**Background**

Hotels want lobbies and corridors cleaned every day, often at night with few staff. A maker of commercial cleaning machines, which sells through dealers, needs a self-driving robot for them. It sweeps, vacuums and dust mops dry hard floors among guests, and drives back to a dock to charge.

**Goals**

- Work for 3 hours on a charge, and recharge within 4 hours.
- Carry 4 kg of dirt, hold at least 4 litres of dust, and pick up litter up to 10 mm thick.
- Sweep a strip at least 480 mm wide in one pass.
- Carry a soiled mop at least 10 mm clear of the floor when travelling.
- Travel at 1 m/s, climb 8 degrees fully loaded, and cross 10 mm sills.
- Let hotel staff empty it and change worn cleaning parts without tools, with the robot standing on the floor. Dealers change the battery with hand tools.

**Constraints**

- It passes a 700 mm gap and turns round in a dead end 1 m wide. Length at most 700 mm, height 750 mm, mass 55 kg without dirt.
- An emergency stop at least 600 mm above the floor cuts every drive. The robot then stops from full speed within 0.5 m on the level.
- Without power it holds on 8 degrees, yet one person can push it on the level with at most 120 N.
- It must not drive down stairs.
- The existing dock has sprung contacts 100 and 138 mm above the floor and supplies 10 A. The robot may arrive 40 mm off centre. Its own contacts are dead away from the dock.
- 2,000 robots a year, assembled by hand at benches. The maker has no press tools for metal.

## Design

**Force at the tyres**

Fully loaded, the robot weighs about 50 kg: 46 kg plus 4 kg of dirt. On 8 degrees it needs 50 × 9.81 × sin 8° = 68 N. At a wheel radius of 82.5 mm that is 2.8 N m for each of two wheels. Bought 6.5 inch hub motors give 5 N m rated and 12 N m peak, and 140 rpm makes 1.2 m/s. They carry their own bearings and need no reducer.

**Turning in a metre**

Two driven wheels and casters turn on the spot, but the axle's place decides the circle. With the axle 200 mm further back, the side brushes' tips would sweep a circle of 1.2 m. Near the middle they sweep 0.84 m. So the wheels stand in the middle, with one caster 275 mm ahead and two 210 mm behind.

That makes five supports. At the foot of an 8 degree ramp the floor lies 17 mm below the line between the casters, and rigid wheels would hang in the air. Each wheel therefore rides on a sprung steel arm that rises 15 mm and drops 21. The spring gives 5.6 N/mm × 32 mm × 65/100 = 116 N at the tyre, and the wheel's own weight brings it to about 150 N. At the ramp's foot about 110 N is left, so climbing needs a friction of 68/220 = 0.31.

Peak torque taken by the 100 mm arm alone would shift the tyre's load by 120 N. A lever on the axle and a link parallel to the arm lead the torque to the frame instead.

The front caster's arm is sprung too, but rests on its stop with 27 N/mm × 12.5 mm × 65/135 = 160 N. The casters thus set the ride height.

**Two ways for the dirt**

Suction alone is simplest. But the mouth, 326 by 14 mm, has five times the area of the 33.6 mm port above it, so air moves there at a fifth of the port's speed and may leave grit lying. A 340 mm bristle roller therefore throws litter up a rubber ramp into a drawer, and air carries only dust through a 38 mm stretch hose to a 5 litre bag. A riser fills the bag from the top, so dirt can't run back. The 150 W fan sits behind an H13 filter.

If the deck's whole 25 N lay on the bristles at a friction of 0.5, the roller would need 25 × 0.5 × 0.035 = 0.44 N m. A 60 W motor and a 3 to 1 toothed belt give 0.5 N m at 1,000 rpm. The spindles run in 608 bearings.

**Tools that ride on the floor**

A brush deck fixed to the frame would follow the casters, not the floor under the roller. This one hangs on four 80 mm links and stands on two small gauge wheels: the bristles bend 3 mm and the skids clear the floor by 6. Over a sill the skids' ramps lift it. Its screw actuator pulls 150 N against about 25 N, through a pin in a tall window, so the deck can still float.

The mop works the same way on two guide rods. Two 6 N springs and 8 N of weight press it down with 20 N. Lifting it compresses the springs to about 12 N each, 32 N in all, against the actuator's 80 N.

Two side brushes, each with a 0.4 N m gearmotor, widen the strip to 540 mm. They don't lift.

**Frame and skin**

Without press tools, the frame is laser-cut and bent steel: a 2.5 mm base plate, 2 mm side frames and shelf, and 4 mm forks and wheel arms. Inside bend radii equal the thickness. Side frames, battery doors and wheel forks each serve both sides. A channel across the nose and stays at front and rear take the casters' loads up to the side frames.

At 2,000 a year, moulds suit the curved skin: PC-ABS with walls of 3 to 3.2 mm, 1 degree of draft on the bosses, and lips behind the seams that hide the gaps. The hood, brush pods and hubs are glass-filled nylon. The mop plate, its carrier and the drawer's guide keep one section along their length, so they are sawn from aluminium extrusions.

**Battery above the tyres**

At an estimated mean draw of 240 W, three hours take 720 Wh. Lead-acid at about 35 Wh/kg would weigh 21 kg and bring the robot to 60 kg. A 25.6 V, 30 Ah lithium iron phosphate pack holds 768 Wh in 7 kg.

On the base plate it would lie 53.5 mm lower, but the tyre, 165 mm high, would block its way out. With its underside at 168 mm it slides out to the left over the wheel.

**Stopping, seeing, touching**

Each hub motor has a spring-applied 4 N m brake. Two give 2 × 4 / 0.0825 = 97 N: more than the 68 N of the ramp, but near the 120 N allowed for a push. From 1.2 m/s on the level the loaded robot stops in 1.2² / (2 × 97/50) = 0.37 m.

Two sensors look down at the floor about 460 mm ahead of the front caster, which would leave 90 mm to react from 1.2 m/s. So the wheel driver must cap the speed at 1 m/s, a limit that the model still lacks: 1²/(2 × 97/50) = 0.26 m leaves 200 mm. A lidar in a front slot, a depth camera and ultrasonic sensors watch for people. The bumper trips after 3 mm of its 12 mm stroke. It is a switch, and can't absorb a collision at full speed. The robot slows to 0.2 m/s near what the lidar sees, so that must be a safety-rated scanner that can stop the drives without the computer, at a higher price and with more room in the nose.

**Wires and dock**

The power board sits on the left of the shelf and the control board on the right, with leads dropping through grommets on each side. Wheel cables leave through the hollow axles and run back toward the arms' pivots, so they bend little as the arms swing. The stop button opens both motor relays and drops the brakes, while the computer stays on.

Two brass strips, 115 mm long, face the dock's contacts and leave 17 mm beyond a 40 mm offset. A diode keeps them dead elsewhere.

**Building and servicing**

The base plate comes first, with the rear casters and the nose channel, then the deck, built on the bench and hung on its links, and the lifts, arms and front caster. Next come the side brushes' drives, left frame, loaded shelf, right frame and stays, and last the shells, tank and lid. The battery goes in before the side covers.

Staff open the lid by a push latch and the tank by two thumb screws. Drawer and roller leave through an arch in the right skirt, the mop slides out to the right, and the side brushes pull off magnets.

**Check against the brief**

- Run time: to be tested. 768/240 = 3.2 h rests on the estimated draw, and a pack that has lost 7% falls below 3 h. The fan must then run slower, and pick up less. At their ratings the fan, roller, side brushes, computer, screen and released brakes take 150 + 60 + 20 + 20 + 6 + 18 = 274 W even before the wheels, or 2.8 h at best, so the power at which fan and roller may work has to be worked out first.
- Recharge: 30 Ah at 10 A is 3 h plus the taper; to be tested.
- Dirt: the 5 litre bag meets the volume. The 4 kg is missed with ordinary dust, since the bag holds it only at 0.8 kg/l or more. Will the buyer take 5 litres of dust, whatever it weighs? 4 kg of it needs a larger robot. The drawer holds just 0.22 litres and needs frequent emptying.
- Litter: to be tested. There are 14 mm under the flap and 13 mm over the ramp, but only 9 mm under the roller's core, so pieces 10 mm thick must lift the floating deck.
- Strip: met, 540 mm swept, though the mop covers only 414.
- Raised mop: met, 16 mm clear at its lower end when tilted.
- Speed and climb: met, 1 m/s and 2.8 of 5 N m.
- Sills: to be tested. The drive wheels need a friction of 0.54 to climb 10 mm. A sill also twists the front caster's fork with an estimated 45 N m, against 52 N m that its screws hold.
- Size: met, 540 mm wide and 635 long over the brushes, 674 high, turning in 0.84 m.
- Mass: met, 46 kg by estimate.
- Emergency stop: height met, the button tops out at 674 mm. The stop is to be tested: 0.26 m of braking from 1 m/s leaves the brakes 0.24 s to engage, where 1.2 m/s would leave only 0.1. Down an 8 degree ramp it would need about 0.86 m from 1 m/s, so a tilt sensor on the control board, not in the model yet, has to hold it to 0.3 there: 0.3²/(2 × 29/50) = 0.08 m. A hard blow on the button may also release the lid, so the lid needs a catch that pressing can't open, or the button a place on the fixed cap.
- Holding: met, 97 N against 68.
- Pushing: missed. 97 N plus about 9 N of rolling drag leaves 14 N for the side brushes' drag and the brakes' tolerance. If the power fails at work, the lowered mop and roller drag too, by up to 45 × 0.5 = 22.5 N, which makes about 129 N. The brakes need a hand release that springs back, even if that means other motors. How a hand reaches both brakes inside the hubs has to be worked out.
- Stairs: to be tested; 200 mm at 1 m/s is 200 ms, where 90 mm at 1.2 m/s would be 75.
- Dock: met on position and reach.
- Service: met. Changing the battery means removing the left covers and door.
- Reversing: there is no rear bumper, so a range finder watches and speed is held to 0.2 m/s.
- Safety among guests: missed, as the lidar reaches the drives only through the computer. A safety-rated scanner has to be chosen, the nose and its slot redrawn round it, and its outputs wired to the motor relays and brakes.

The model below still lacks the safety-rated scanner, the brake release, the 1 m/s limit, the tilt sensor and the change to the lid's catch or the button's place. I hold its release for all of these, for the power of fan and roller, and for the buyer's answer on dust.

design.py (build123d, millimetres) builds the pieces and their assembly, and ends with product, the parts list, where each made piece names the folder of its shop programs. Its other words: bodies: what moves as one, the first standing still; joins: how the copies of a body hold; joints: a tree, each at 0 in the pose drawn; stops: copies that meet at the end of a range; loops: pins that close a linkage; couples: gears, screws, belts and cables; followers: pushed along until they touch; rolls: how it runs on the floor; springs: their two ends; cables: drawn only; order: each copy with the way it comes from, and how far; show: about six seconds of the product at work; along: threaded on before the wire is fixed; slings: cloth or cord fast to two bodies; bends: pressed aside as the other moves; yearly: how many are made in a year; spec: the ratings, loads, sizes and flows of such a product; drives: what moves each axis; tools: tool points with their payload. Part 1 of 5:

FILE: design.py
"""A compact floor-cleaning robot for hotels: it sweeps, vacuums and dust mops, and backs onto a dock to charge.

x is to the robot's right, y forward, z up; the origin lies on the floor between the drive wheels."""

import functools
import math

from build123d import *


SIDES = (-1, 1)
UP, DOWN, FORE, AFT, RIGHT, LEFT = (0, 0, 1), (0, 0, -1), (0, 1, 0), (0, -1, 0), (1, 0, 0), (-1, 0, 0)
CLEAR = {3: 3.4, 4: 4.5, 5: 5.5, 6: 6.6}  # clearance holes, ISO 273 medium
CLINCH = {3: 4.2, 4: 5.4, 5: 6.4}  # holes for self-clinching nuts, which are pressed in after plating
CUT, KEEP = Mode.SUBTRACT, Mode.INTERSECT

# ---- Skin
WALL, REAR_WALL, INNER_WALL, DRAFT = 3, 3.2, 2.5, 1
SEAM = 1
LAP, LIP_IN, REBATE = 6, 1.7, 1.4  # behind each seam a lip reaches into a rebate: its length, and the depths of both under the skin
HEM_Z, WAIST_Z = 47, 193  # lower edge of the white shells; seam between skirts and side panels
REAR_SEAM_Y, FRONT_SEAM_Y, SKIRT_FRONT_Y = -60, 150, 230
CAP_X, CAP_REAR_Z, CAP_FRONT_Z = 172, 553, 440
# Plan of the body: z, rear y, front y, half width, taper to the front, corner facet, blend radius. Front half
TOWER = [(25, -265, 333, 225, 3, 30, 45), (200, -262, 331, 221, 4, 38, 40), (380, -254, 326, 212, 7, 46, 26), (553, -243, 318, 199, 12, 46, 14), (690, -233, 311, 184, 14, 40, 12)]
WIDEST_Y, WIDEST_SWELL = -50, 3.5
# Side view of the cap's ridges and of the lid: y, z, radius
ROOF_REAR, ROOF_FRONT = (-243, CAP_REAR_Z), (318, CAP_FRONT_Z + 5)
ROOF = [(-219, 658, 40), (55, 661, 900), (203, 625, 35)]
LID_ROOF = [ROOF[0], (50, 661, 570), (208, 598.5, 20)]
RIDGE_X, FACET_X, FACET_DROP, FACET_RADII = 152, 245, 97, (24, 600, 20)
RAIL_X, RAIL_W, RAIL_H, RAIL_SUNK, RAIL_SHORT = 137, 12, 6, 4, 4
# Side panel: z, x of its rear edge, of its face at the rear and at the front, and of its front edge
PANEL = [(185, 227, 228, 223, 220), (246, 226, 244, 240, 218), (258, 226, 245, 241, 217), (315, 223, 243, 238, 214), (370, 220, 239, 233, 210), (420, 217, 234, 227, 206),
         (470, 213, 227, 218, 201), (500, 210, 219, 210, 199), (525, 207, 208, 200, 196), (560, 202, 202, 196, 193), (690, 187, 187, 181, 177)]
PANEL_BEVEL = 30
FAIRING = [(-59, 10), (150, 10), (150, 62, 30), (-10, 171, 40), (-59, 171, 24)]  # the skirt's swelling over the wheel: y, z, radius
FAIRING_FOOT_X, FAIRING_X, FAIRING_LEAN = 222, 240, 36
SERVICE_ARCH = [(60, 30), (84, 93, 14), (260, 93), (260, 30)]  # in the right skirt, for the tray and the roller: y, z, radius
RIB_H, REAR_RIBS_X, FRONT_RIBS_X, PANEL_RIBS_Y = 9, (-134, -45, 45, 134), (-62, 62), (25, 75)
WING_LUG, WING_SPACER_L = (-50, 340), 35  # each wing of the rear shell is screwed to the frame under the side panel: y, z
APRON_Z, APRON_INSET, APRON_END_Y, APRON_TOP = 39, 4.2, -90, (-263.5, 292, 223, 2, 36, 42)
APRON_NOTCH = [(-28, 86, 4), (28, 86, 4), (30, 120), (-30, 120)]  # for the nuts of the lower strip
TROUGH_X, TROUGH_REAR_Y, TROUGH_FRONT_Y = 120.5, -231, 160  # the well under the lid
LID_FRONT_Y, LID_RIBS_X, LID_LUG_X, LID_OPEN = 157, (-60, 0, 60), 114, 100
LID_RIB = [(y, 11) for y in (-186, -60, -20, 20, 60, 100, 125)]  # y, depth
CROSS_RIBS_Y, CROSS_RIB = (-110, -30, 45, 105), [(40, 22), (76, 11), (LID_LUG_X, 11)]  # they carry a leaning hand out to the side ribs: x, depth
LID_SIDE_RIB = [(-150, 5), (60, 20), (90, 23), (135, 25)]  # y, depth behind and ahead of the ledge
LEDGE_X, LEDGE_Y, LEDGE_Z, LID_FEET_X, LID_FOOT_Y = 110, (-118, 30), 634, 90, -212  # a ledge along each side of the well and its floor bear the pressed lid
# The lid has no handle: it rests on a push latch, and when it is pressed down by LID_PRESS degrees the latch lifts its rear edge clear for the fingers
LID_PRESS, LID_HEM_Z, LATCH_Y, LATCH_D, LATCH_BOSS, LATCH_TIP, LATCH_STROKE = 0.4, CAP_REAR_Z + 2.5, -207, 10, 6, 6, 18
HINGE_Y, HINGE_Z, HINGE_D, HINGE_HOLE = 142, 610.5, 8, 8.2
LID_CLIPS_X, LID_CLIPS_Y = 82, (75, 8, -70)  # they hold the leads of the two buttons
STOP_XY, STOP_HOLE = (96, -170), 22.3  # IEC 60947-5-1 panel hole
BUTTON_X, BUTTON_Z, BUTTON_HOLE = 40, 620, 8.2
SCREEN, SCREEN_Z, SCREEN_SCREWS = (230, 144, 9), 513, (90, 45)
DOCK_Y, DOCK_Z, DOCK_PAD, DOCK_PAD_T, DOCK_FLAT, DOCK_BOW = -265, 119, (118, 52), 4.2, 22, 300
STRIP, STRIP_PITCH, STUD_X, WINDOW = (115, 12, 1.2), 38, 15, (42, 12, 1)
SLOT_Z, SLOT_REAR_Y, LIDAR_Y, LIDAR_Z = 169, 232, 283, 151.5  # the lidar's slot
BUMPER_OUT, BUMPER_REAR_Y, BUMPER_TRAVEL, BUMPER_TRIP = 15, 245, 12, 3

# ---- Frame
PLATE, SHEET, ARM_T = 2.5, 2, 4  # steel thicknesses; every inside bend radius is one thickness
BASE_Z, BASE_X, BASE_REAR_Y, BASE_FRONT_Y = 112, 216, -241, 325
BASE_TOP = BASE_Z + PLATE
FRAME_X, FRAME_Y, FRAME_FLANGE, ARCH_Z, ARCH_R = 180, 127, 20, 97.5, 86
PORTAL_Y, PORTAL_TOP, DOOR_X = 60, 281, FRAME_X + SHEET  # the battery slides out through the left side frame
HAND_Y, HAND_Z = 96, (212, 270)  # there the portal widens, for the hand that pulls the battery's plugs
SHELF_Z, SHELF_REAR_Y, BULKHEAD_Y, BULKHEAD_Z = 300, -215, 296, 430
SHELF_TOP = SHELF_Z + SHEET
SHELF_EAR_X, SHELF_EAR_Y = 210, (152, 185)  # the ears back the wings of the front shell
TOP_Z, TOP_REAR_Y, TOP_FRONT_Y = CAP_REAR_Z - SHEET, -226, 172
FLOOR_Z = CAP_REAR_Z + WALL
DECKING_SCREWS_Y, DECKING_SCREW_DROP = (-80, 80), 11
BEAM_Y, BEAM_W, BEAM_TOP, BEAM_FRONT_X = 280, 64, 143, 118  # the channel across the nose, over the front caster
BEAM_REAR_Y, BEAM_FRONT_Y = BEAM_Y - BEAM_W / 2, BEAM_Y + BEAM_W / 2
STAY_X, STAY_W, STAY_Z = 169, 18, (131, 280)  # two stays tie its ends to the side frames
TAIL_FOOT_W, TAIL_HEEL_Y = 58, -216  # two more stand over the rear casters
SHELF_STAY_Y, SHELF_STAY_Z = 276, 470  # and two hang the front of the shelf, with its bulkhead, from the side frames
BRACKET_LEG, BRACKET_FOOT = 14.5, 13.5  # the rear shell's brackets: from the corner to the shell's screw and to the frame's


def mirrored(points):
    """The given (x, ...) points on the left, then on the right."""
    return [(side * x, *rest) for side in SIDES for x, *rest in points]


def grid(u, v, at=(0, 0)):
    """The corners of a rectangle 2u by 2v; two points if u or v is 0."""
    return sorted({(at[0] + a * u, at[1] + b * v) for a in SIDES for b in SIDES})


def polar(radius, count, start=0):
    return [(radius * math.cos(a), radius * math.sin(a)) for k in range(count) for a in [math.radians(start + 360 * k / count)]]


FOOT_SCREWS = [(15, y) for y in (-111, -97, 97, 111)]  # outward from the side frame's face
PANEL_SCREWS = [(DOOR_X, -32, 252), (FRAME_X, -32, 490), (FRAME_X, 112, 252), (FRAME_X, 112, 490)]
SKIRT_SCREWS = [(DOOR_X, -47, 182), (FRAME_X, 112, 182), (FRAME_X, 112, 140)]
DOOR_SCREWS = [(-45, 308), (45, 308), (75, 200)]
REAR_SHELL_SCREWS = [*mirrored([(72, -248.5, BASE_TOP + BRACKET_LEG)]), *mirrored([(134, TOP_REAR_Y, TOP_Z - BRACKET_LEG)])]
SHELL_FOOT_SCREWS, SHELL_TOP_SCREWS = ([(x, y + BRACKET_FOOT) for x, y, _ in row] for row in (REAR_SHELL_SCREWS[:2], REAR_SHELL_SCREWS[2:]))
FRONT_SHELL_SCREWS = mirrored([(135, 322), (135, 415)])
APRON_SCREWS = mirrored([(207, -195), (207, -100)])
CAP_SCREWS = mirrored([(108, -205), (108, 145)])
LIDAR_DECK_SCREWS = mirrored([(50, 268), (130, 315)])
GROMMET_HOLE, BIG_GROMMET_HOLE = 16, 32
BASE_GROMMETS = mirrored([(68, -85)])
SHELF_GROMMETS = [*mirrored([(125, -130)]), *mirrored([(115, 125)])]
LID_CABLE_XY, CABLE_HOLE = (60, 143), 12

WHEEL_D, WHEEL_W, TRACK = 165, 46, 390
AXLE_Z, AXLE_D, AXLE_FLATS = WHEEL_D / 2, 14, 12
JOURNAL_D, AXLE_BUSH_D, LINK_BUSH_D, TORQUE_DROP = 16, 18, 10, 28  # the axle turns in the arm; a link parallel to the arm takes its torque, so drive and brake leave the wheel's load as it is
TORQUE_PIN = (8, 6)  # diameter and length of the shoulders that the link rocks on: 13 MPa in its bushes at peak torque
# The wheel rises 15 and drops 21; at the foot of an 8 degree ramp the floor lies 17 under the casters' line
ARM_X, ARM_W, ARM_L, ARM_WEB, ARM_DROOP, ARM_BUMP = 144, 44, 100, 24.5, -12.35, 8.9
PIN_D, BUSH_D, BUSH_GAP, CLIP_PLAY, SPRING_LEVER, GUIDE_D = 10, 12, 1.5, 0.4, 65, 8
PIVOT_SCREWS, FORK_DOWELS, FORK_DOWEL = grid(0, 10), grid(14, 0), (4, 8)
DOWEL_PRESS_D, DOWEL_SLIP_D = FORK_DOWEL[0] - 0.02, FORK_DOWEL[0] + 0.1
WHEEL_SPRING = dict(wire=2.8, outer=26, active_coils=9, free_length=82, fitted_length=BASE_Z - AXLE_Z + ARM_WEB - ARM_T)  # 5.6 N/mm: the tyre bears 150 N, and 110 N at the foot of the ramp
WHEEL_BUFFER, WHEEL_GUIDE, WASHER_T = 39, 80, 5
BACKING_WASHER = (21, 8.4, 4)  # DIN 7349 M8: on the head of each guide bolt, it bears the whole face of the rubber droop washer
CASTER_X, CASTER_Y, CASTER_D, CASTER_H, CASTER_TRAIL = 140, -210, 50, 70, 20
CASTER_SCREWS, CASTER_BRACKET_SCREWS = grid(29, 19), grid(50, 16)
NOSE_Y, NOSE_ARM_L, NOSE_ARM_W, NOSE_PIVOT_Z, NOSE_BUMP = 275, 135, 62, 89, 4.4
NOSE_PIVOT_SCREWS = grid(14, 10)  # the front arm lies across the robot, so a sill twists its fork: a screw at each corner holds it
# 27 N/mm: it holds the front caster on its stop with 160 N, against a load of 95 N (145 in a full stop), so the three casters set the ride height
NOSE_SPRING = dict(wire=3.5, outer=26, active_coils=5, free_length=52, fitted_length=BASE_Z - CASTER_H - PLATE)
NOSE_BUFFER, NOSE_GUIDE = 34, 50
GUIDE_X, GUIDE_Z, GUIDE_FLANGE, GUIDE_SLOT, BUMPER_BOSS_Y, BUMPER_PIN_D = 100, 131, 1.5, 4, 338, 8  # the bumper's pins run through both legs of the nose beam
BUMPER_SPRING = dict(wire=1, outer=13, active_coils=6, free_length=32, fitted_length=BUMPER_BOSS_Y - BEAM_FRONT_Y - GUIDE_FLANGE)
BUMPER_PAD, PAD_FLANGE_H = (224, 18, 12), 26  # foam on the base plate's front flange cushions the last 5 mm of the stroke

# ---- Cleaning gear
ROLLER_Y, ROLLER_Z, ROLLER_D, ROLLER_L, TUBE_D, TUBE_WALL = 175, 36, 70, 340, 40, 2
DOG_AF, IDLER_AF = 13, 12
HOOD_X, HOOD_R, HOOD_TOP, HOOD_HEM, SKID_Z, TRAY_ROOF = 175, 42.2, 40.5, -6, -26, 9  # about the roller's axis
HOOD_SCREWS, HOUSING_SCREWS, GUARD_SCREWS = [(45.5, -1), (-45.5, 18.5), (-12, 45.5)], polar(18, 3, 90), [(-28, 12), (30, -7)]
INSERT_L, INSERT_D, HOOD_BOSS_L, DOWEL_D, DOWEL_L = 8, 5, 11, 4, 10  # the end cover has a screwed-in dowel in place of the last screw
FLAP, FLAP_TOP, FLAP_FINGERS = (326, 24, 1.5), 6, 11  # a slit rubber flap narrows the mouth for the suction; at work it hangs 14 over the floor, so litter passes under it
MOTOR_AT, MOTOR_SCREWS = (25, 64), 15.5  # NEMA 17 face
BELT_PITCH, BELT_W, BIG_TEETH, SMALL_TEETH, PULLEY_X = 3, 9, 42, 14, -180  # HTD 3M
BEARING = (8, 22, 7)  # 608
TRAY_X, TRAY_Y, TRAY_Z, TRAY_LIP_Z, TRAY_WALL, TRAY_PLAY = 170, (85, 131), 12, 30, 2, 0.5  # a drawer: at any height of the deck it slides out to the right, ahead of the wheel
RAMP_R, RAMP_ANGLE = 37, 55  # the blade's face touches a circle about the roller, and throws litter over the tray's lip
TRAY_MAGNET, TRAY_GRIP = (104, 33), (212, 88, 118)  # y, z; the end of the pull tab, and its sides
ROOF_REAR_Y, TRAY_GUIDE_SCREWS = 68, mirrored([(50, 75.5), (148, 75.5)])
LINK_L, LINK_W, LINK_Y, LINK_Z = 80, 16, 120, (130, 160)
SHOULDER, LINK_EYE = (7, 3), 7.2  # DIN 923 M5: diameter and length of the shoulder
# Both lifts pull by a pin in a tall window. At work the pin is down, and deck and mop ride on the floor: they follow hollows and wear, and rise over sills
LIFT_STROKE, LIFT_SINK, LIFT_FLOAT = 30, 7, 16
# A gauge wheel at each end bears the deck once it has sunk by DECK_SINK: it stands level, the bristles bend 3, the blade just touches and the skids are 6 clear
DECK_SINK, GAUGE_D, GAUGE_W, GAUGE_NECK = 4, 30, 10, 3.5
GAUGES = [(y, DECK_SINK + GAUGE_D / 2 - ROLLER_Z) for y in (-46, -26)]  # about the roller's axis: the left one behind the belt guard, the right one ahead of the tray's way
FINGER_WINDOW = [(128, 122, 5), (197, 122, 5), (197, 150, 4), (202, 155, 4), (202, 232, 5), (128, 232, 5)]  # in the base plate by the arch: the rising deck closes no gap on a finger
LIFT_Y, LIFT_PIN_Z, LIFT_ROD_D, LIFT_FLAT, LIFT_SCREWS, TAB_SCREWS = 100, 80, 12, 4.2, [(-24, 0), (50, 0)], [(19, 0), (33, 0)]
YOKE_X, YOKE_Y, YOKE_Z, YOKE_SCREWS = 72, (84, 130), ROLLER_Z + TRAY_ROOF + INNER_WALL, grid(48, 13, (0, 107))
TAB_Z = YOKE_Z + PLATE
LINK_RISE = LIFT_STROKE / 2 - LIFT_SINK
LINK_PIVOT_Y = LINK_Y + math.sqrt(LINK_L**2 - LINK_RISE**2)
LINK_BRACKET_SCREWS = grid(52, 9, (0, LINK_PIVOT_Y + 4))
MOP_Y, MOP_ROD_X, MOP_ROD_D, MOP_ROD_L = -125, 90, 10, 90
MOP_X, MOP_REAR, MOP_FRONT, MOP_BEVEL = (-205, 219), 31, 24, 30  # the plate's ends, sawn at a slant as a lead-in, and its flat sole
MOP_CARRIER_X, MOP_GRIP_X, MOP_GRIP_D = (-213, 185), 204, 18  # the plate stands out of its carrier on the right, with a finger hole
MOP_PLAY, MOP_FUNNEL = 0.6, [(-30, 12.4), (-15, 18.6), (0, 19.8)]
MOP_PLATE_Z, MOP_CEILING, MOP_TOP, CLOTH_L, CLOTH_T = 5.5, 14.5, 16.5, 414, 5
MOP_BEAM, MOP_PIVOT_Z, MOP_PIVOT_D, MOP_TILT = (200, 25, 30), 26, 6, 2
MOP_LIP_Z = MOP_CEILING - MOP_PLATE_Z - MOP_PLAY - SHEET
MOP_STOP, MOP_DETENT_X = (MOP_X[0] + MOP_LIP_Z * math.tan(math.radians(MOP_BEVEL)) - 1.5, 15.4), 140
MOP_BEARING_SCREWS, MOP_BEARING_L = grid(14.5, 0), 23  # LMH10: flange, and length under it
MOP_SPRING = dict(wire=0.8, outer=13, active_coils=9, free_length=65, fitted_length=BASE_TOP - MOP_BEARING_L - TAB_Z)  # 6 N each: with its weight the mop presses with 20 N
BRUSH_X, BRUSH_Y, BRUSH_R, POD_Z, HUB_Z = 185, 280, 85, 42, 36
POD_SCREWS, BRUSH_MOTOR_SCREWS, TUFTS, FELT_T = grid(30, 0), polar(14, 4, 45), 3, 3
PORT_Y, INLET_Y, HOSE_BORE, HOSE_Z, RISER_TOP = 155, 85, 38, (80, 386), 548
TANK_X, TANK_Y, TANK_Z, TANK_R, TANK_RIM = 92, (-170, 120), 390, 20, 10
TANK_SCREWS, COVER_SCREWS = mirrored([(109, -130), (109, 70)]), mirrored([(45, -190)])  # the thumb screws stand free behind the cover
HOOK_X, HOOK_Y, HOOK_W, HOOK_LAP = 35, 133, 20, 3  # in front, two tongues of the cover slip under hooks of the tank
GRILLE_SLOT, GRILLE_BAR, GRILLE_ROWS = 4.8, 1.8, 6  # under the filter: it keeps fingers and litter out of the fan
GASKET_T, GASKET_GAP, COVER_TOP = 4, 2.8, 590
FAN_Y, FAN_H, CAN_R, CAN_SCREWS, SEAT, SEAT_GAP = -115, 69, 66, polar(75, 4, 45), (70, 44, 8), 5.5
CAN_H = TANK_Z - SEAT_GAP - SHELF_TOP
FILTER, FILTER_LIFT, FILTER_FENCE = (150, 70, 45), 8, 18

# ---- Electrics
BATTERY, BATTERY_Y, BATTERY_Z, STAND_X, STAND_SCREWS = (336, 98, 110), -5, 168, 100, grid(113, 35)
PAD, PAD_AT, PAD_GAP = (62, 74, 6), (7, 237), 4  # foam on each door, squeezed by a third against the battery's end
BOARD, BOARD_T, BOARD_AT, BOARD_SCREWS, STANDOFF_H = (100, 130), 1.6, (92, 25), grid(45, 60), 10
BOARD_Z = SHELF_Z + STANDOFF_H
COMPUTER_Y, COMPUTER_SCREWS = 230, grid(71, 30)
DRIVER_AT, DRIVER_SCREWS = (14, -184), grid(59, 28)
SWITCH_AT, SWITCH_Z, SWITCH_HOLE, SWITCH_SCREWS = (-66, -240), 48, (19.2, 12.9), grid(7, 0, (-66, -195))  # just inside the lower edge
CLIFF_PLACES, CLIFF_SCREWS = [(x, 136, 90) for x in (-206, 206)], grid(11, 0)  # these look straight down, ahead of each drive wheel
# Four more look at the floor at 45 degrees: two 70 mm behind the rear casters, and two 460 mm ahead of the front one and outside the wheels' tracks
REAR_CLIFFS, FRONT_CLIFFS, CLIFF_SPLAY, CLIFF_EYE, CLIFF_WINDOW = mirrored([(200, -160)]), mirrored([(122, 385)]), 20, (-5, 17), 20
BUMP_SWITCH_Y, BUMP_SWITCH_SLOT, BUMP_SWITCH_SCREWS = 234, 25, grid(18.5, 0)  # the slot clears the pin's clip by 3.5 when one end of the bumper goes in alone
LIDAR_SCREWS = polar(26, 3, 90)
CAMERA_Z, CAMERA_SCREWS, SPEAKER_Z, SPEAKER_SCREWS = 392, grid(22.5, 0), 338, grid(30, 0)
SONAR_D, FRONT_SONARS, SIDE_SONAR = 18, mirrored([(95, 350)]), (0, 510)


# ---- Drawing aids


def shifted(corners, by, closed=True):
    """Corners (u, v) or (u, v, radius), each moved to the left of their path."""
    points, moved = [Vector(c[0], c[1]) for c in corners], []
    for k, corner in enumerate(corners):
        into, out = points[k] - points[k - 1], points[(k + 1) % len(points)] - points[k]
        if not closed:
            into, out = (out, out) if k == 0 else (into, into) if k == len(points) - 1 else (into, out)
        into, out = into.normalized(), out.normalized()
        turn = math.atan2(into.cross(out).Z, into.dot(out))
        tip = points[k] + Vector(UP).cross(into + out).normalized() * (by / math.cos(turn / 2))
        radius = corner[2] if len(corner) > 2 else 0
        moved.append((tip.X, tip.Y, radius and max(radius - math.copysign(1, turn) * by, min(radius, 0.5))))
    return moved


def rounded(corners, inset=0):
    """A face through corners (u, v) or (u, v, radius), drawn in by inset."""
    if sum(a[0] * b[1] - a[1] * b[0] for a, b in zip(corners, [*corners[1:], corners[0]])) < 0:
        corners = corners[::-1]
    corners, bends, lines = shifted(corners, inset), [], []
    points = [Vector(u, v) for u, v, _ in corners]
    for k, (_, _, radius) in enumerate(corners):
        into, out = (points[k] - points[k - 1]).normalized(), (points[(k + 1) % len(points)] - points[k]).normalized()
        half = math.radians(into.get_angle(out)) / 2
        leg, sag = radius * math.tan(half), radius * (1 / math.cos(half) - 1)
        bends.append((points[k] - into * leg, points[k] + (out - into).normalized() * sag if sag else points[k], points[k] + out * leg))
    for (start, middle, end), following in zip(bends, bends[1:] + bends[:1]):
        if (end - start).length > 1e-6:
            lines.append(Edge.make_three_point_arc(start, middle, end))
        if (following[0] - end).length > 1e-6:
            lines.append(Edge.make_line(end, following[0]))
    return Face(Wire(lines))


def band(path, left, right):
    """The face between two parallels of an open path: the section of a bent sheet or bar."""
    return rounded(shifted(path, -right, False) + shifted(path, left, False)[::-1])


def bent(points, t):
    """The section of a sheet t thick, bent at the inner points of its middle line."""
    return band([points[0], *[(u, v, 1.5 * t) for u, v in points[1:-1]], points[-1]], t / 2, t / 2)


def both_sides(half):
    return [*half, *[(-c[0], *c[1:]) for c in reversed(half)]]


def oblong(u0, u1, v0, v1, radius=0):
    return [(u0, v0, radius), (u1, v0, radius), (u1, v1, radius), (u0, v1, radius)]


def facing(x, y, z, way=UP):
    """A plane at that point whose normal is way."""
    return Plane((x, y, z), x_dir=FORE if abs(Vector(way).X) > 0.9 else RIGHT, z_dir=way)


def place(x, y, z, way=UP):
    return facing(x, y, z, way).location


def brick(x0, x1, y0, y1, z0, z1, mode=Mode.ADD, radius=0):
    return extrude(Pos(0, 0, z0) * rounded(oblong(x0, x1, y0, y1, radius)), z1 - z0, mode=mode)


def drafted(corners, z0, z1, inset=0, mode=Mode.ADD, draft=DRAFT):
    """An outline at z0 that narrows by the draft on its way to z1."""
    lean = abs(z1 - z0) * math.tan(math.radians(draft))
    return loft([Pos(0, 0, z0) * rounded(corners, inset), Pos(0, 0, z1) * rounded(corners, inset + lean)], ruled=True, mode=mode)


def pegs(plane, points, d, length, mode=Mode.ADD, draft=0):
    """Round pegs that stand on a plane and widen by the draft."""
    with Locations(plane), Locations(*points):
        if draft:
            Cone(d / 2, d / 2 + length * math.tan(math.radians(draft)), length, align=(Align.CENTER, Align.CENTER, Align.MIN), mode=mode)
        else:
            Cylinder(d / 2, length, align=(Align.CENTER, Align.CENTER, Align.MIN), mode=mode)


def peg(z0, z1, d, mode=Mode.ADD, at=(0, 0)):
    pegs(Plane.XY.offset(z0), [at], d, z1 - z0, mode)


def holes(plane, points, d, depth=None):
    """Holes through all, or to a depth on both sides of the plane."""
    with Locations(plane), Locations(*points):
        Hole(d / 2, depth)


def turned(outline, mode=Mode.ADD):
    """A ring or rod about z from its outline (radius, z)."""
    return revolve(Plane.XZ * rounded(outline), Axis.Z, mode=mode)


def hexagon(flats):
    return rounded(polar(flats / math.sqrt(3), 6))


def loop(big, small, at=MOTOR_AT):
    """The outline round two circles of these radii, the first at the origin."""
    far = Vector(*at)
    ahead, turn = far.normalized(), math.degrees(math.acos((big - small) / far.length))
    a, b = (ahead.rotate(Axis.Z, side * turn) for side in SIDES)
    return Face(Wire([Edge.make_line(a * big, far + a * small), Edge.make_three_point_arc(far + a * small, far + ahead * small, far + b * small),
                      Edge.make_line(far + b * small, b * big), Edge.make_three_point_arc(b * big, -ahead * big, a * big)]))


def flange(edge, outward, up, width, height, t):
    """A flange on the edge of a plate (a point at half its thickness); its outer face stands 3 t beyond that edge."""
    section = Plane(edge, x_dir=outward, z_dir=Vector(outward).cross(Vector(up))) * bent([(0, 0), (2.5 * t, 0), (2.5 * t, height - t / 2)], t)
    return extrude(section, width / 2, both=True)


def channel(width, web, legs, t):
    """The section in XZ of a U, this wide outside, from the outer face of its web to the tips of its legs."""
    x, z = (width - t) / 2, web + math.copysign(t / 2, legs - web)
    return Plane.XZ * bent([(-x, legs), (-x, z), (x, z), (x, legs)], t)


def hat(width, web, feet, span, t):
    """The section in XZ of a hat, from the outer face of its web to the soles of its feet."""
    x, half = (width - t) / 2, math.copysign(t / 2, feet - web)
    return Plane.XZ * bent([(-span / 2, feet - half), (-x, feet - half), (-x, web + half), (x, web + half), (x, feet - half), (span / 2, feet - half)], t)


def moved(points, x, y, angle=0):
    c, s = math.cos(math.radians(angle)), math.sin(math.radians(angle))
    return [(x + u * c - v * s, y + u * s + v * c) for u, v in points]


def between(a, b, axis, value):
    """The point of the line from a to b where that coordinate has the value."""
    share = (value - a[axis]) / (b[axis] - a[axis])
    return tuple(p + (q - p) * share for p, q in zip(a[:2], b[:2]))


def on_roof(a, b, axis, value, x=0, lift=0):
    """A plane on the straight from a to b of a roof line, with its normal outward."""
    normal = Vector(0, a[1] - b[1], b[0] - a[0]).normalized()
    return facing(x, *between(a, b, axis, value), normal).offset(lift)


# ---- The bodies that the shells are cut from

REAR_SLOPE, CROWN, BROW, FRONT_SLOPE = zip([ROOF_REAR, *ROOF], [*ROOF, ROOF_FRONT])
RAIL_PATH = [between(*REAR_SLOPE, 1, CAP_REAR_Z + RAIL_SHORT), *ROOF, between(*FRONT_SLOPE, 1, CAP_FRONT_Z + RAIL_SHORT)]
RAIL_SCREWS = [(*REAR_SLOPE, 1, 585), (*CROWN, 0, -120), (*BROW, 0, 177), (*FRONT_SLOPE, 1, 490)]
STOP_PLANE = on_roof(*LID_ROOF[:2], 0, STOP_XY[1], STOP_XY[0])
BUTTON_PLANE = on_roof(*REAR_SLOPE, 1, BUTTON_Z, BUTTON_X)
SCREEN_PLANE = on_roof(*FRONT_SLOPE, 1, SCREEN_Z)
REAR_EDGE_Y, FRONT_EDGE_Y = REAR_SEAM_Y - 1.5 * SEAM, FRONT_SEAM_Y + SEAM / 2
REBATE_Y = (REAR_EDGE_Y + LAP + SEAM, FRONT_EDGE_Y - LAP - SEAM)
CLIFF_MOUNTS = [facing(x, BULKHEAD_Y, z, FORE).location * Rot(0, 0, 180 - math.copysign(CLIFF_SPLAY, x)) for x, z in FRONT_CLIFFS]
GATE_PAD_Y = TOWER[1][2] - LIP_IN - WALL
STUDS = grid(STUD_X, STRIP_PITCH / 2, (0, DOCK_Z))
DOCK_INNER_Y = DOCK_Y + 3.4
TANK_PLAN = oblong(-TANK_X, TANK_X, *TANK_Y, TANK_R)


def plan(rear, front, half, taper, facet, blend):
    nose = half - taper
    return both_sides([(half - facet, rear, blend), (half, rear + facet, blend), (half + WIDEST_SWELL, WIDEST_Y), (nose, front - facet, blend), (nose - facet, front, blend)])


@functools.cache
def tower(inset=0):
    """The upright body: flat at the rear, with corner facets that melt into round corners at the floor."""
    with BuildPart() as body:
        loft([Pos(0, 0, z) * rounded(plan(*row), inset) for z, *row in TOWER])
    return body.part


@functools.cache
def roof(inset=0, grooved=False):
    """What rounds the body off at the top: the roof line, with a facet along each side and the rails' grooves."""
    slope, half = math.atan2(FACET_DROP, FACET_X - RIDGE_X), RAIL_W / 2 + 0.2 + inset
    facet = [(y, z, radius + FACET_DROP) for (y, z, _), radius in zip(ROOF, FACET_RADII)]
    groove = [(RAIL_X + side * (half + lip), ROOF, inset + depth) for side in SIDES for lip, depth in ((0.5, 0), (0, RAIL_SUNK))]
    stations = sorted(groove * grooved) + [(RIDGE_X - inset * math.tan(slope / 2), ROOF, inset), (FACET_X, facet, FACET_DROP + inset / math.cos(slope))]
    ends = [between(*FRONT_SLOPE, 1, -100), between(*REAR_SLOPE, 1, -100)]
    with BuildPart() as body:
        loft([Plane.YZ.offset(x) * rounded(line + ends, drop) for x, line, drop in sorted(mirrored(stations))], ruled=True)
    return body.part


@functools.cache
def skin(inset=0):
    """The upright body under its roof."""
    return tower(inset) & roof(inset)


@functools.cache
def valley(grow=0):
    """What the cap gives up between its ridges: the well under the lid, and the brow ahead of it."""
    lip = between(*LID_ROOF[1:], 0, TROUGH_FRONT_Y + 1)
    outline = [(-300, FLOOR_Z), (TROUGH_FRONT_Y, FLOOR_Z), lip, LID_ROOF[2], (258, 563), (340, 563), (340, 720), (-300, 720)]
    with BuildPart() as body:
        extrude(Plane.YZ * rounded(outline, -grow), CAP_X, both=True)
        extrude(Plane.XZ * rounded(trough_section(), -grow), 350, both=True, mode=KEEP)
        for side in SIDES:
            drafted(oblong(*sorted((side * LEDGE_X, side * CAP_X)), *LEDGE_Y, 5), LEDGE_Z - grow, FLOOR_Z - 10, grow, CUT, -DRAFT)
    return body.part


def trough_section():
    return both_sides([(TROUGH_X + (z - FLOOR_Z) * math.tan(math.radians(DRAFT)), z) for z in (500, 740)])


@functools.cache
def lid_body(inset=0):
    nose = between(*LID_ROOF[1:], 0, 220)
    with BuildPart() as body:
        extrude(Plane.YZ * rounded([between(*REAR_SLOPE, 1, 480), *LID_ROOF[:2], nose, (nose[0], 480)], inset), 200, both=True)
    return body.part


@functools.cache
def flank(inset=0):
    """The right side panel's body, which swells downward and tucks in above the skirt."""
    past, sections = 8, []
    for z, rear, rear_face, front_face, front in PANEL:
        first = between((REAR_SEAM_Y, rear), (REAR_SEAM_Y + PANEL_BEVEL, rear_face), 0, REAR_SEAM_Y - past)
        last = between((FRONT_SEAM_Y, front), (FRONT_SEAM_Y - PANEL_BEVEL, front_face), 0, FRONT_SEAM_Y + past)
        outline = [(120, first[0]), first[::-1], (rear_face, REAR_SEAM_Y + PANEL_BEVEL, 30), (front_face, FRONT_SEAM_Y - PANEL_BEVEL, 30), last[::-1], (120, last[0])]
        sections.append(Pos(0, 0, z) * rounded(outline, inset))
    with BuildPart() as body:
        loft(sections, ruled=True)
        add(roof(inset), mode=KEEP)
    return body.part


@functools.cache
def skirt_body(inset=0):
    lean = math.radians(FAIRING_LEAN)
    with BuildPart() as body:
        loft([Plane.YZ.offset(x) * rounded(FAIRING, (x - FAIRING_FOOT_X) * math.tan(lean) + inset / math.cos(lean)) for x in (FAIRING_FOOT_X - 10, FAIRING_X - inset)], ruled=True)
        add(tower(inset))
    return body.part


def face_x(y, z, body):
    """How far out to the right the body reaches at that place."""
    return max(point.X for point, _ in body.find_intersection_points(Axis((0, y, z), RIGHT)))


def face_y(x, z, body, way):
    """Where the body ends at that place, going FORE or AFT."""
    return way[1] * max(way[1] * point.Y for point, _ in body.find_intersection_points(Axis((x, 0, z), way)))


@functools.cache
def seam_lip(y, way, wall):
    """The inner part of a shell's wall, drawn on from its edge at y to beyond the seam, with draft on both faces."""
    def section(thinner):
        return (skin(LIP_IN + thinner) - skin(wall - thinner)).intersect(Face.make_rect(700, 1500, Plane.XZ.offset(-y))).face().outer_wire()

    return Solid.make_loft([section(0), Pos(Vector(way) * LAP) * section(LAP * math.tan(math.radians(DRAFT)))], ruled=True)


def rib(roots, way):
    """An upright rib on the inside of a wall that faces that way, from points in the middle of the wall."""
    out, across = Vector(way), Vector(way).cross(Vector(UP))
    section = [(-0.9, 0), (0.9, 0), (0.7, RIB_H), (-0.7, RIB_H)]
    loft([Face(Wire.make_polygon([Vector(root) + across * u - out * v for u, v in section])) for root in roots], ruled=True)


def sunk_boss(plane, length):
    """A hollow boss for a sunk M4 screw, from its foot on the plane to the middle of the wall."""
    pegs(plane, [(0, 0)], 12.5, length, draft=DRAFT)
    pegs(plane.offset(INNER_WALL), [(0, 0)], 8.4, length + 10, CUT, DRAFT)
    holes(plane, [(0, 0)], CLEAR[4], 5)


def screw_boss(plane, length):
    """A boss for a 4.2 thread-forming screw, from its face on the plane to the inside of the wall."""
    pegs(plane, [(0, 0)], 8.4, length + 1.5, draft=DRAFT)
    pegs(plane, [(0, 0)], 3.5, length + 0.5, CUT, -0.5)


# ---- Shells


@functools.cache
def make_rear_shell():
    with BuildPart() as shell:
        add(tower())
        add(roof(), mode=KEEP)
        brick(-300, 300, -300, REAR_EDGE_Y, 0, 700, KEEP)
        add(skin(REAR_WALL), mode=CUT)
        add(seam_lip(REAR_EDGE_Y, FORE, REAR_WALL))
        brick(-300, 300, -300, 0, HEM_Z, 700, KEEP)
        brick(-CAP_X - SEAM / 2, CAP_X + SEAM / 2, -310, 0, CAP_REAR_Z - SEAM, 710, CUT)
        # Bosses, ribs, and a forked lug on each wing
        for x, y, z in REAR_SHELL_SCREWS:
            screw_boss(facing(x, y, z, AFT), y - face_y(x, z, tower(REAR_WALL), AFT))
        for x in REAR_RIBS_X:
            rib([(x, face_y(x, z, tower(REAR_WALL / 2), AFT), z) for z in range(220, 521, 60)], AFT)
        y, z = WING_LUG
        fork = [(REAR_EDGE_Y, z - 9), (y + 7, z - 8.5, 3), (y + 7, z - 2.5), (y - 3, z - 2.25, 2.2), (y - 3, z + 2.25, 2.2), (y + 7, z + 2.5), (y + 7, z + 8.5, 3), (REAR_EDGE_Y, z + 9)]
        for side in SIDES:
            extrude(Plane.YZ.offset(side * (FRAME_X + WING_SPACER_L)) * rounded(fork), side * INNER_WALL)
        # Flat seat under the contact carrier
        seat = Plane.XZ.offset(-DOCK_Y)
        half_w, half_h = DOCK_PAD[0] / 2, DOCK_PAD[1] / 2
        extrude(seat * rounded(oblong(-half_w, half_w, DOCK_Z - half_h, DOCK_Z + half_h, 3), 0.5), -2.5)
        extrude(Plane.XZ.offset(-DOCK_INNER_Y) * rounded(oblong(-half_w, half_w, DOCK_Z - half_h, DOCK_Z + half_h, 3), 1), -5, mode=CUT)
        holes(seat, STUDS, CLEAR[4], 8)
        extrude(seat * rounded(oblong(-21, 21, DOCK_Z - 7.5, DOCK_Z + 7.5, 2)), 8, both=True, mode=CUT)
    return shell.part


def cliff_window(mount):
    """Where the beam of a slanting sensor on the bulkhead passes the front shell: x, z."""
    out = TOWER[2][2] - WALL / 2 - BULKHEAD_Y
    point = (mount * Pos(0, CLIFF_EYE[0] - (out - CLIFF_EYE[1]), out)).position
    return point.X, point.Z


@functools.cache
def make_front_shell():
    front, hem = Plane.XZ.offset(-TOWER[2][2]), WAIST_Z + SEAM
    with BuildPart() as shell:
        add(skin())
        brick(-300, 300, FRONT_EDGE_Y, 360, hem, 700, KEEP)
        with BuildPart():  # lip along the lower edge, behind the skirts
            add(tower(LIP_IN))
            brick(-300, 300, FRONT_EDGE_Y, 360, hem - LAP, hem, KEEP)
        add(skin(WALL), mode=CUT)
        extrude(Plane.XZ.offset(-GATE_PAD_Y) * rounded(oblong(-10, 10, hem - LAP, hem + 2, 1)), -WALL + 0.5)  # it takes the gate
        with BuildPart():  # lips behind the side panels
            add(seam_lip(FRONT_EDGE_Y, AFT, WALL))
            brick(-300, 300, 0, 300, hem, 700, KEEP)
        brick(-CAP_X - SEAM / 2, CAP_X + SEAM / 2, 0, 370, CAP_FRONT_Z - SEAM, 710, CUT)
        for x, z in FRONT_SHELL_SCREWS:
            sunk_boss(facing(x, BULKHEAD_Y, z, FORE), face_y(x, z, tower(WALL / 2), FORE) - BULKHEAD_Y)
        for x in FRONT_RIBS_X:
            rib([(x, face_y(x, z, tower(WALL / 2), FORE), z) for z in range(205, 426, 55)], FORE)
        holes(front, FRONT_SONARS, SONAR_D + 2, 12)
        holes(front, [cliff_window(mount) for mount in CLIFF_MOUNTS], CLIFF_WINDOW, 12)
        with BuildSketch(front):
            with Locations((0, CAMERA_Z)):
                SlotOverall(93, 28)
            with Locations((0, SPEAKER_Z)), GridLocations(0, 7, 1, 5):
                SlotOverall(44, 3)
        extrude(amount=12, both=True, mode=CUT)
    return shell.part


@functools.cache
def rebates(depth, z):
    """What a side cover gives up for the lips of its neighbours: a panel along both upright edges and up to z, a skirt along its rear edge and, under the front shell, from z up."""
    with BuildPart() as room:
        add(skin(depth))
        brick(CAP_X - 10, 300, REAR_SEAM_Y - 5, SKIRT_FRONT_Y + 5, HEM_Z - 5, 700, KEEP)
        if z > WAIST_Z:
            brick(0, 300, *REBATE_Y, z, 700, CUT)
        else:
            extrude(Plane.YZ * rounded([(REBATE_Y[0], 0), (300, 0), (300, z), (FRONT_EDGE_Y - SEAM, z), (FRONT_EDGE_Y - SEAM, 700), (REBATE_Y[0], 700)]), 300, mode=CUT)
    return room.part


PANEL_REBATE_Z, SKIRT_REBATE_Z = WAIST_Z + LAP, WAIST_Z - LAP


@functools.cache
def make_right_panel():
    with BuildPart() as panel:
        add(flank())
        brick(CAP_X + SEAM / 2, 300, REAR_SEAM_Y + SEAM, FRONT_SEAM_Y - SEAM / 2, WAIST_Z + SEAM, 700, KEEP)
        add(flank(WALL), mode=CUT)
        # Rebates, bosses, ribs and the sonar's hole
        add(rebates(REBATE, PANEL_REBATE_Z), mode=CUT)
        for x, y, z in PANEL_SCREWS:
            sunk_boss(facing(x, y, z, RIGHT), face_x(y, z + 6, flank()) - x - 1)
        for y in PANEL_RIBS_Y:
            rib([(face_x(y, z, flank(WALL / 2)), y, z) for z, *_ in PANEL[1:-1]], RIGHT)
        holes(Plane.YZ, [SIDE_SONAR], SONAR_D + 2)
    return panel.part


def make_left_panel():
    with BuildPart() as panel:
        mirror(make_right_panel(), Plane.YZ)
    return panel.part


@functools.cache
def plain_skirt():
    """The right skirt without its arch."""
    top = WAIST_Z - SEAM
    with BuildPart() as skirt:
        add(skirt_body())
        brick(FRAME_X, 300, REAR_SEAM_Y + SEAM / 2, SKIRT_FRONT_Y, HEM_Z, top, KEEP)
        with BuildPart():  # lip behind the side panel
            add(tower(LIP_IN))
            brick(FRAME_X, 300, *REBATE_Y, top, top + LAP, KEEP)
        add(skirt_body(WALL), mode=CUT)
        add(rebates(REBATE, SKIRT_REBATE_Z), mode=CUT)
        for x, y, z in SKIRT_SCREWS:
            sunk_boss(facing(x, y, z, RIGHT), face_x(y, z, tower()) - x - WALL / 2)
    return skirt.part


@functools.cache
def make_right_skirt():
    with BuildPart() as skirt:
        add(plain_skirt())
        extrude(Plane.YZ * rounded(SERVICE_ARCH), 300, mode=CUT)
    return skirt.part


def make_left_skirt():
    with BuildPart() as skirt:
        mirror(plain_skirt(), Plane.YZ)
    return skirt.part


@functools.cache
def make_cap_moulding():
    with BuildPart() as cap:
        add(roof(0, True))
        add(valley(), mode=CUT)
        brick(-CAP_X + SEAM / 2, CAP_X - SEAM / 2, -300, 360, CAP_FRONT_Z, 700, KEEP)
        brick(-300, 300, -310, 0, 0, CAP_REAR_Z, CUT)
        add(roof(WALL, True) - valley(WALL), mode=CUT)
        # Floor of the well
        brick(-TROUGH_X + 0.2, TROUGH_X - 0.2, -310, TROUGH_REAR_Y, CAP_REAR_Z - 5, FLOOR_Z + 5, CUT)
        extrude(Pos(0, 0, FLOOR_Z) * rounded(TANK_PLAN, -1.5), 5, both=True, mode=CUT)
        holes(Plane.XY.offset(FLOOR_Z), CAP_SCREWS + TANK_SCREWS + COVER_SCREWS, CLEAR[4], 5)
        pegs(Plane.XY.offset(FLOOR_Z), [(0, LATCH_Y)], LATCH_D + 2 * INNER_WALL, LATCH_BOSS, draft=-DRAFT)
        holes(Plane.XY.offset(FLOOR_Z), [(0, LATCH_Y)], LATCH_D, LATCH_BOSS + 1)
    return cap.part


@functools.cache
def make_cap():
    with BuildPart() as cap:
        add(make_cap_moulding())
        # Drilled after moulding
        for side in SIDES:
            for spot in RAIL_SCREWS:
                holes(on_roof(*spot, side * RAIL_X, -RAIL_SUNK), [(0, 0)], CLEAR[3], 5)
            holes(Plane.YZ.offset(side * (TROUGH_X + 2.5)), [(HINGE_Y, HINGE_Z)], HINGE_HOLE, 5)
        holes(SCREEN_PLANE, grid(*SCREEN_SCREWS), CLEAR[3], 5)
        holes(SCREEN_PLANE, [(0, 0)], CABLE_HOLE, 5)
        holes(Plane.XY.offset(FLOOR_Z), [LID_CABLE_XY], CABLE_HOLE, 5)
    return cap.part


def lid_sink(y):
    """How far the lid goes down there when it is pressed."""
    return (HINGE_Y - y) * math.tan(math.radians(LID_PRESS))


def lid_root(y):
    """The height of the middle of the lid's wall, where its ribs begin."""
    return max(point.Z for point, _ in lid_body(WALL / 2).find_intersection_points(Axis((0, y, 500), UP)))


def lid_rib(plane, at, half, root, depth):
    """A rib's section on that plane."""
    return plane * rounded([(at - half + 0.3, root - depth), (at + half - 0.3, root - depth), (at + half, root), (at - half, root)])


LATCH_Z = FLOOR_Z + LATCH_BOSS


@functools.cache
def make_lid_moulding():
    rear, front = LEDGE_Y
    side_rib = sorted(LID_SIDE_RIB + [(y, lid_root(y) - LEDGE_Z - lid_sink(y)) for y in (rear, -60, -15, front)])
    with BuildPart() as lid:
        add(lid_body())
        extrude(Plane.XZ * rounded(trough_section(), SEAM), 350, both=True, mode=KEEP)
        brick(-200, 200, -300, LID_FRONT_Y, LID_HEM_Z, 700, KEEP)
        add(lid_body(WALL), mode=CUT)
        # Ribs, hinge lugs, two feet and the gusset that the latch bears on
        for x, half, stations in [*[(x, 0.9, LID_RIB) for x in LID_RIBS_X], *[(side * LID_LUG_X, 1.4, side_rib) for side in SIDES]]:
            loft([lid_rib(Plane.XZ.offset(-y), x, half, lid_root(y), depth) for y, depth in stations], ruled=True)
        for y in CROSS_RIBS_Y:
            loft([lid_rib(Plane.YZ.offset(x), y, 1, lid_root(y), depth) for x, depth in sorted(mirrored(CROSS_RIB))], ruled=True)
        for x, y, z in [*mirrored([(LID_FEET_X, LID_FOOT_Y, FLOOR_Z + lid_sink(TROUGH_REAR_Y))]), (0, LATCH_Y + 5, LATCH_Z + LATCH_TIP)]:
            with BuildPart():
                drafted(oblong(x - 1.5, x + 1.5, -260, y), 660, z, draft=0.5)
                add(lid_body(WALL / 2), mode=KEEP)
        for side in SIDES:
            cheek = [(HINGE_Y - 30, lid_root(HINGE_Y - 30)), (HINGE_Y - 11, HINGE_Z - 10, 9), (HINGE_Y + 10, HINGE_Z - 10, 9), (HINGE_Y + 11, lid_root(HINGE_Y + 11))]
            with BuildPart():
                extrude(Plane.YZ.offset(side * LID_LUG_X) * rounded(cheek), 3, both=True)
                drafted(oblong(side * LID_LUG_X - 2.3, side * LID_LUG_X + 2.3, 100, 170), 640, 595, mode=KEEP, draft=0.6)
    return lid.part


@functools.cache
def make_lid():
    with BuildPart() as lid:
        add(make_lid_moulding())
        holes(STOP_PLANE, [(0, 0)], STOP_HOLE, 5)
        holes(BUTTON_PLANE, [(0, 0)], BUTTON_HOLE, 5)
        for side in SIDES:
            holes(Plane.YZ.offset(side * LID_LUG_X), [(HINGE_Y, HINGE_Z)], HINGE_HOLE, 4)
    return lid.part


RAIL_TAP = (4.5, 3.75)  # depths of the drill, without its point, and of the M3 thread


@functools.cache
def make_rail():
    with BuildPart() as rail:
        extrude(Plane.YZ * band(RAIL_PATH, RAIL_H - RAIL_SUNK, RAIL_SUNK), RAIL_W / 2, both=True)
        for spot in RAIL_SCREWS:
            drill, thread = RAIL_TAP
            revolve(on_roof(*spot, 0, -RAIL_SUNK) * Plane.XZ.location * rounded([(0, -1), (1.5, -1), (1.5, thread), (1.25, thread), (1.25, drill), (0, drill + 0.75)]),
                    Axis(on_roof(*spot).origin, on_roof(*spot).z_dir), mode=CUT)
    return rail.part


def bumper_side(drop=0):
    """The bumper's height from the side; its top falls toward the front, for draft."""
    top = SLOT_Z - 1.5 - drop
    return Plane.YZ * rounded([(BUMPER_REAR_Y, HEM_Z), (370, HEM_Z), (370, top - 1.5), (BUMPER_REAR_Y, top)])


@functools.cache
def make_bumper():
    shift = Pos(0, BUMPER_OUT, 0)
    with BuildPart() as bumper:
        add(shift * tower())
        extrude(bumper_side(), 300, both=True, mode=KEEP)
        with BuildPart(mode=CUT):
            add(shift * tower(WALL))
            extrude(bumper_side(INNER_WALL), 300, both=True, mode=KEEP)
        add(shift * tower(WALL + 7), mode=CUT)  # it leaves a flange, which slides under the lidar deck
        for side in SIDES:
            sunk_boss(facing(side * GUIDE_X, BUMPER_BOSS_Y, GUIDE_Z, FORE), face_y(GUIDE_X, GUIDE_Z, tower(WALL / 2), FORE) + BUMPER_OUT - BUMPER_BOSS_Y)
    return bumper.part

@functools.cache
def make_lidar_deck():
    top, outline = SLOT_Z + INNER_WALL, rounded(plan(*TOWER[1][1:]))
    with BuildPart() as deck:
        extrude(Pos(0, 0, SLOT_Z) * outline, INNER_WALL)
        brick(-300, 300, SLOT_REAR_Y, 340, SLOT_Z, top, KEEP)
        drafted(oblong(-TOWER[1][3] + 7, TOWER[1][3] - 7, SLOT_REAR_Y, SLOT_REAR_Y + INNER_WALL), top, WAIST_Z)
        pegs(Plane.XY.offset(LIDAR_Z - INNER_WALL), [(0, LIDAR_Y)], 78, top - LIDAR_Z + INNER_WALL - 1, draft=DRAFT)
        pegs(Plane.XY.offset(LIDAR_Z), [(0, LIDAR_Y)], 73, 25, CUT, DRAFT)
        holes(Plane.XY.offset(LIDAR_Z), moved(LIDAR_SCREWS, 0, LIDAR_Y), CLEAR[3], 4)
        holes(Plane.XY.offset(LIDAR_Z), [(0, LIDAR_Y)], 14, 4)
        for x, y in LIDAR_DECK_SCREWS:
            sunk_boss(facing(x, y, BASE_TOP), SLOT_Z + 1 - BASE_TOP)
    return deck.part


@functools.cache
def apron_body(inset=0, past=0):
    rows = [(APRON_Z, TOWER[0][1:]), (BASE_Z, APRON_TOP)]
    share = past / (BASE_Z - APRON_Z)
    ends = [(z + (other_z - z) * -share, [a + (b - a) * -share for a, b in zip(row, other)]) for (z, row), (other_z, other) in (rows, rows[::-1])]
    with BuildPart() as body:
        loft([Pos(0, 0, z) * rounded(plan(*row), APRON_INSET + inset) for z, row in ends], ruled=True)
    return body.part


@functools.cache
def make_apron():
    """The dark lower edge."""
    with BuildPart() as apron:
        add(apron_body())
        brick(-300, 300, -300, APRON_END_Y, 0, 200, KEEP)
        add(apron_body(INNER_WALL, 5), mode=CUT)
        with BuildPart():
            for x, y in APRON_SCREWS + SHELL_FOOT_SCREWS:
                reach = (x - 7, x + 7, -300, y + 7) if abs(x) < CASTER_X else (*sorted((x - math.copysign(7, x), math.copysign(300, x))), y - 7, y + 7)
                brick(*reach, BASE_Z - INNER_WALL, BASE_Z)
            add(apron_body(1, 5), mode=KEEP)
        holes(Plane.XY.offset(BASE_Z), APRON_SCREWS + SHELL_FOOT_SCREWS, CLEAR[4], 5)
        extrude(Plane.XZ.offset(250) * rounded(APRON_NOTCH), 20, mode=CUT)
    return apron.part


def dock_line(half, lift=0):
    """The face of the contact carrier seen from above: flat in the middle, and bowed back toward the ends."""
    turn = (half - DOCK_FLAT) / DOCK_BOW
    leg, y = DOCK_BOW * math.tan(turn / 2), -DOCK_PAD_T - lift
    knee = DOCK_FLAT + leg
    return both_sides([(knee + leg * math.cos(turn), y + leg * math.sin(turn)), (knee, y, DOCK_BOW)])[::-1]


@functools.cache
def make_contact_carrier():
    half_w, half_h = DOCK_PAD[0] / 2, DOCK_PAD[1] / 2
    face = Plane.XZ.offset(DOCK_PAD_T)
    with BuildPart() as carrier:
        extrude(Plane.XZ * rounded(oblong(-half_w, half_w, -half_h, half_h, 3)), DOCK_PAD_T, taper=2)
        extrude(band(dock_line(half_w + 4), 0, 10), half_h + 1, both=True, mode=CUT)
        extrude(face * rounded(oblong(-WINDOW[0] / 2, WINDOW[0] / 2, -WINDOW[1] / 2, WINDOW[1] / 2, 1), -0.2), -WINDOW[2], mode=CUT)
        extrude(face * rounded(oblong(-17, 17, -3.5, 3.5, 1)), -DOCK_PAD_T, taper=DRAFT, mode=CUT)
        pegs(Plane.XZ, grid(STUD_X, STRIP_PITCH / 2), CLEAR[4], DOCK_PAD_T, CUT, DRAFT)
    return carrier.part


@functools.cache
def make_charging_strip():
    length, width, t = STRIP
    with BuildPart() as strip:
        extrude(band(dock_line(length / 2), 0, t), width / 2, both=True)
        holes(Plane.XZ, grid(STUD_X, 0), 4)  # for clinch studs
    return strip.part


@functools.cache
def make_dock_window():
    with BuildPart() as window:
        with BuildSketch():
            RectangleRounded(*WINDOW[:2], 1)
        extrude(amount=WINDOW[2])
    return window.part


# ---- Frame

WHEEL_NOTCH_X = TRACK / 2 - WHEEL_W / 2 - 4
NOSE_PIVOT_X = -NOSE_ARM_L
WHEEL_GUIDES = mirrored([(ARM_X, SPRING_LEVER - ARM_L)])
NOSE_GUIDE_XY = (NOSE_PIVOT_X + SPRING_LEVER, NOSE_Y)
POD_PLACES = [(side * BRUSH_X, BRUSH_Y, -side * 45) for side in SIDES]
# Screws in the base plate, by what they hold
ON_BASE = {
    "caster brackets": [p for side in SIDES for p in moved(CASTER_BRACKET_SCREWS, side * CASTER_X, CASTER_Y)],
    "wheel pivots": [p for side in SIDES for p in moved(PIVOT_SCREWS, side * ARM_X, -ARM_L)],
    "caster pivot": moved(NOSE_PIVOT_SCREWS, NOSE_PIVOT_X, NOSE_Y, 90),
    "nose beam": [*grid(GUIDE_X - 8, 19, (0, BEAM_Y)), *grid(0, 19, (0, BEAM_Y)), (10 - NOSE_PIVOT_X, NOSE_Y)],
    "feet": mirrored([(FRAME_X + x, y) for x, y in FOOT_SCREWS]),
    "lifts": moved(LIFT_SCREWS, 0, LIFT_Y) + moved(LIFT_SCREWS, 0, MOP_Y),
    "mop bearings": [p for side in SIDES for p in moved(MOP_BEARING_SCREWS, side * MOP_ROD_X, MOP_Y)],
    "pods": [p for spot in POD_PLACES for p in moved(POD_SCREWS, *spot)],
    "driver": moved(DRIVER_SCREWS, *DRIVER_AT),
    "battery tray": moved(STAND_SCREWS, 0, BATTERY_Y),
    "cliff sensors": [*[p for spot in CLIFF_PLACES for p in moved(CLIFF_SCREWS, *spot)], *[p for spot in REAR_CLIFFS for p in moved(CLIFF_SCREWS, *spot)]],
    "bumper switches": [p for side in SIDES for p in moved(BUMP_SWITCH_SCREWS, side * GUIDE_X, BUMP_SWITCH_Y)],
}
WHEEL_DOWELS = [p for side in SIDES for p in moved(FORK_DOWELS, side * ARM_X, -ARM_L)]
TAIL_BOLT_X, TAIL_BOLT_Y = CASTER_X + CASTER_BRACKET_SCREWS[-1][0], CASTER_Y + CASTER_BRACKET_SCREWS[0][1]  # each tail stay shares this bolt with its caster's bracket
TAIL_BOLTS, TAIL_SCREWS = (mirrored([(x, TAIL_BOLT_Y)]) for x in (TAIL_BOLT_X, 2 * STAY_X - TAIL_BOLT_X))
SHELF_STAY_SCREWS = mirrored([(STAY_X, SHELF_STAY_Y)])
STANDOFFS = [p for side in SIDES for p in moved(BOARD_SCREWS, side * BOARD_AT[0], BOARD_AT[1])]


@functools.cache
def make_base_plate():
    wheel_y, edge, half = WHEEL_D / 2 + 4, BASE_FRONT_Y - 3 * PLATE, BUMPER_PAD[0] / 2 + 3
    outline = both_sides([(BASE_X, BASE_REAR_Y, 40), (BASE_X, -wheel_y, 3), (WHEEL_NOTCH_X, -wheel_y, 6), (WHEEL_NOTCH_X, wheel_y, 6), (BASE_X, wheel_y, 3), (BASE_X, BASE_FRONT_Y, 50),
                          (half + 4, BASE_FRONT_Y, 2), (half + 4, edge - 3, 1.5), (half, edge - 3, 1.5), (half, edge)])
    with BuildPart() as base:
        with BuildSketch():
            add(rounded(outline))
            add(rounded(oblong(-207, -92, ROLLER_Y - 6, ROLLER_Y + 52, 5)), mode=CUT)  # the roller's motor rises through it
            add(rounded(FINGER_WINDOW), mode=CUT)
            with Locations(*mirrored([(YOKE_X - 1, LINK_Y)])):
                RectangleRounded(9, 28, 3, mode=CUT)
            with Locations(*mirrored([(122, -162)])), GridLocations(14, 0, 5, 1):  # exhaust
                SlotOverall(30, 8, rotation=90, mode=CUT)
        extrude(amount=PLATE)
        flange((0, edge, PLATE / 2), FORE, DOWN, 2 * half, PAD_FLANGE_H, PLATE)
        for points, d in (([(0, PORT_Y)], 58), (mirrored([(BRUSH_X, BRUSH_Y)]), 38), (mirrored([(MOP_ROD_X, MOP_Y)]), 19.3), ([(0, LIFT_Y), (0, MOP_Y)], LIFT_ROD_D + 2),
                          (BASE_GROMMETS, GROMMET_HOLE), ([spot[:2] for spot in CLIFF_PLACES] + REAR_CLIFFS, 9), ([*WHEEL_GUIDES, NOSE_GUIDE_XY], 6.2),
                          (WHEEL_DOWELS, DOWEL_SLIP_D), (TAIL_SCREWS, CLINCH[5]),
                          ([p for role in ("caster brackets", "wheel pivots", "caster pivot", "nose beam") for p in ON_BASE[role]], CLEAR[5]), (ON_BASE["mop bearings"] + SHELL_FOOT_SCREWS, CLEAR[4]),
                          ([p for role in ("feet", "lifts", "pods", "driver", "battery tray") for p in ON_BASE[role]], CLINCH[4]),
                          (LINK_BRACKET_SCREWS + APRON_SCREWS + LIDAR_DECK_SCREWS + SWITCH_SCREWS, CLINCH[4]), (ON_BASE["cliff sensors"] + ON_BASE["bumper switches"], CLINCH[3])):
            holes(Plane.XY, points, d, 4)
    return base.part


GUIDE_SEAT = (BUMPER_PIN_D + 4 + GUIDE_SLOT, BUMPER_PIN_D + 4)
GUIDE_GRIP, GUIDE_L, GUIDE_BARB, GUIDE_SPLIT = PLATE + 0.05, 4.5, 0.35, 1.6


@functools.cache
def make_nose_beam():
    """A channel on the base plate. It carries the front caster's load out to the stays, and guides the bumper's pins."""
    rear, front, end, height = BEAM_REAR_Y + 3 * PLATE, BEAM_FRONT_Y - 3 * PLATE, STAY_X + STAY_W / 2, BEAM_TOP - BASE_TOP
    with BuildPart() as beam:
        extrude(rounded(both_sides([(end, rear), (end, rear + 3, 1), (156, rear + 3, 3), (156, NOSE_Y + 20, 6), (BEAM_FRONT_X, front)])), PLATE)
        flange((0, rear, PLATE / 2), AFT, UP, 2 * end, height, PLATE)
        flange((0, front, PLATE / 2), FORE, UP, 2 * BEAM_FRONT_X, height, PLATE)
        holes(Plane.XY, ON_BASE["nose beam"] + ON_BASE["caster pivot"], CLEAR[5], 4)
        holes(Plane.XY, [NOSE_GUIDE_XY, *[(x, y) for x, y in LIDAR_DECK_SCREWS if y < BEAM_Y]], 16, 4)
        holes(Plane.XZ.offset(-BEAM_REAR_Y), mirrored([(STAY_X, STAY_Z[0] - BASE_TOP)]), CLEAR[5], 4)
        with BuildSketch(Plane.XZ.offset(-BEAM_Y)), Locations(*mirrored([(GUIDE_X, GUIDE_Z - BASE_TOP)])):
            SlotOverall(*GUIDE_SEAT)
        extrude(amount=BEAM_W, both=True, mode=CUT)
    return beam.part
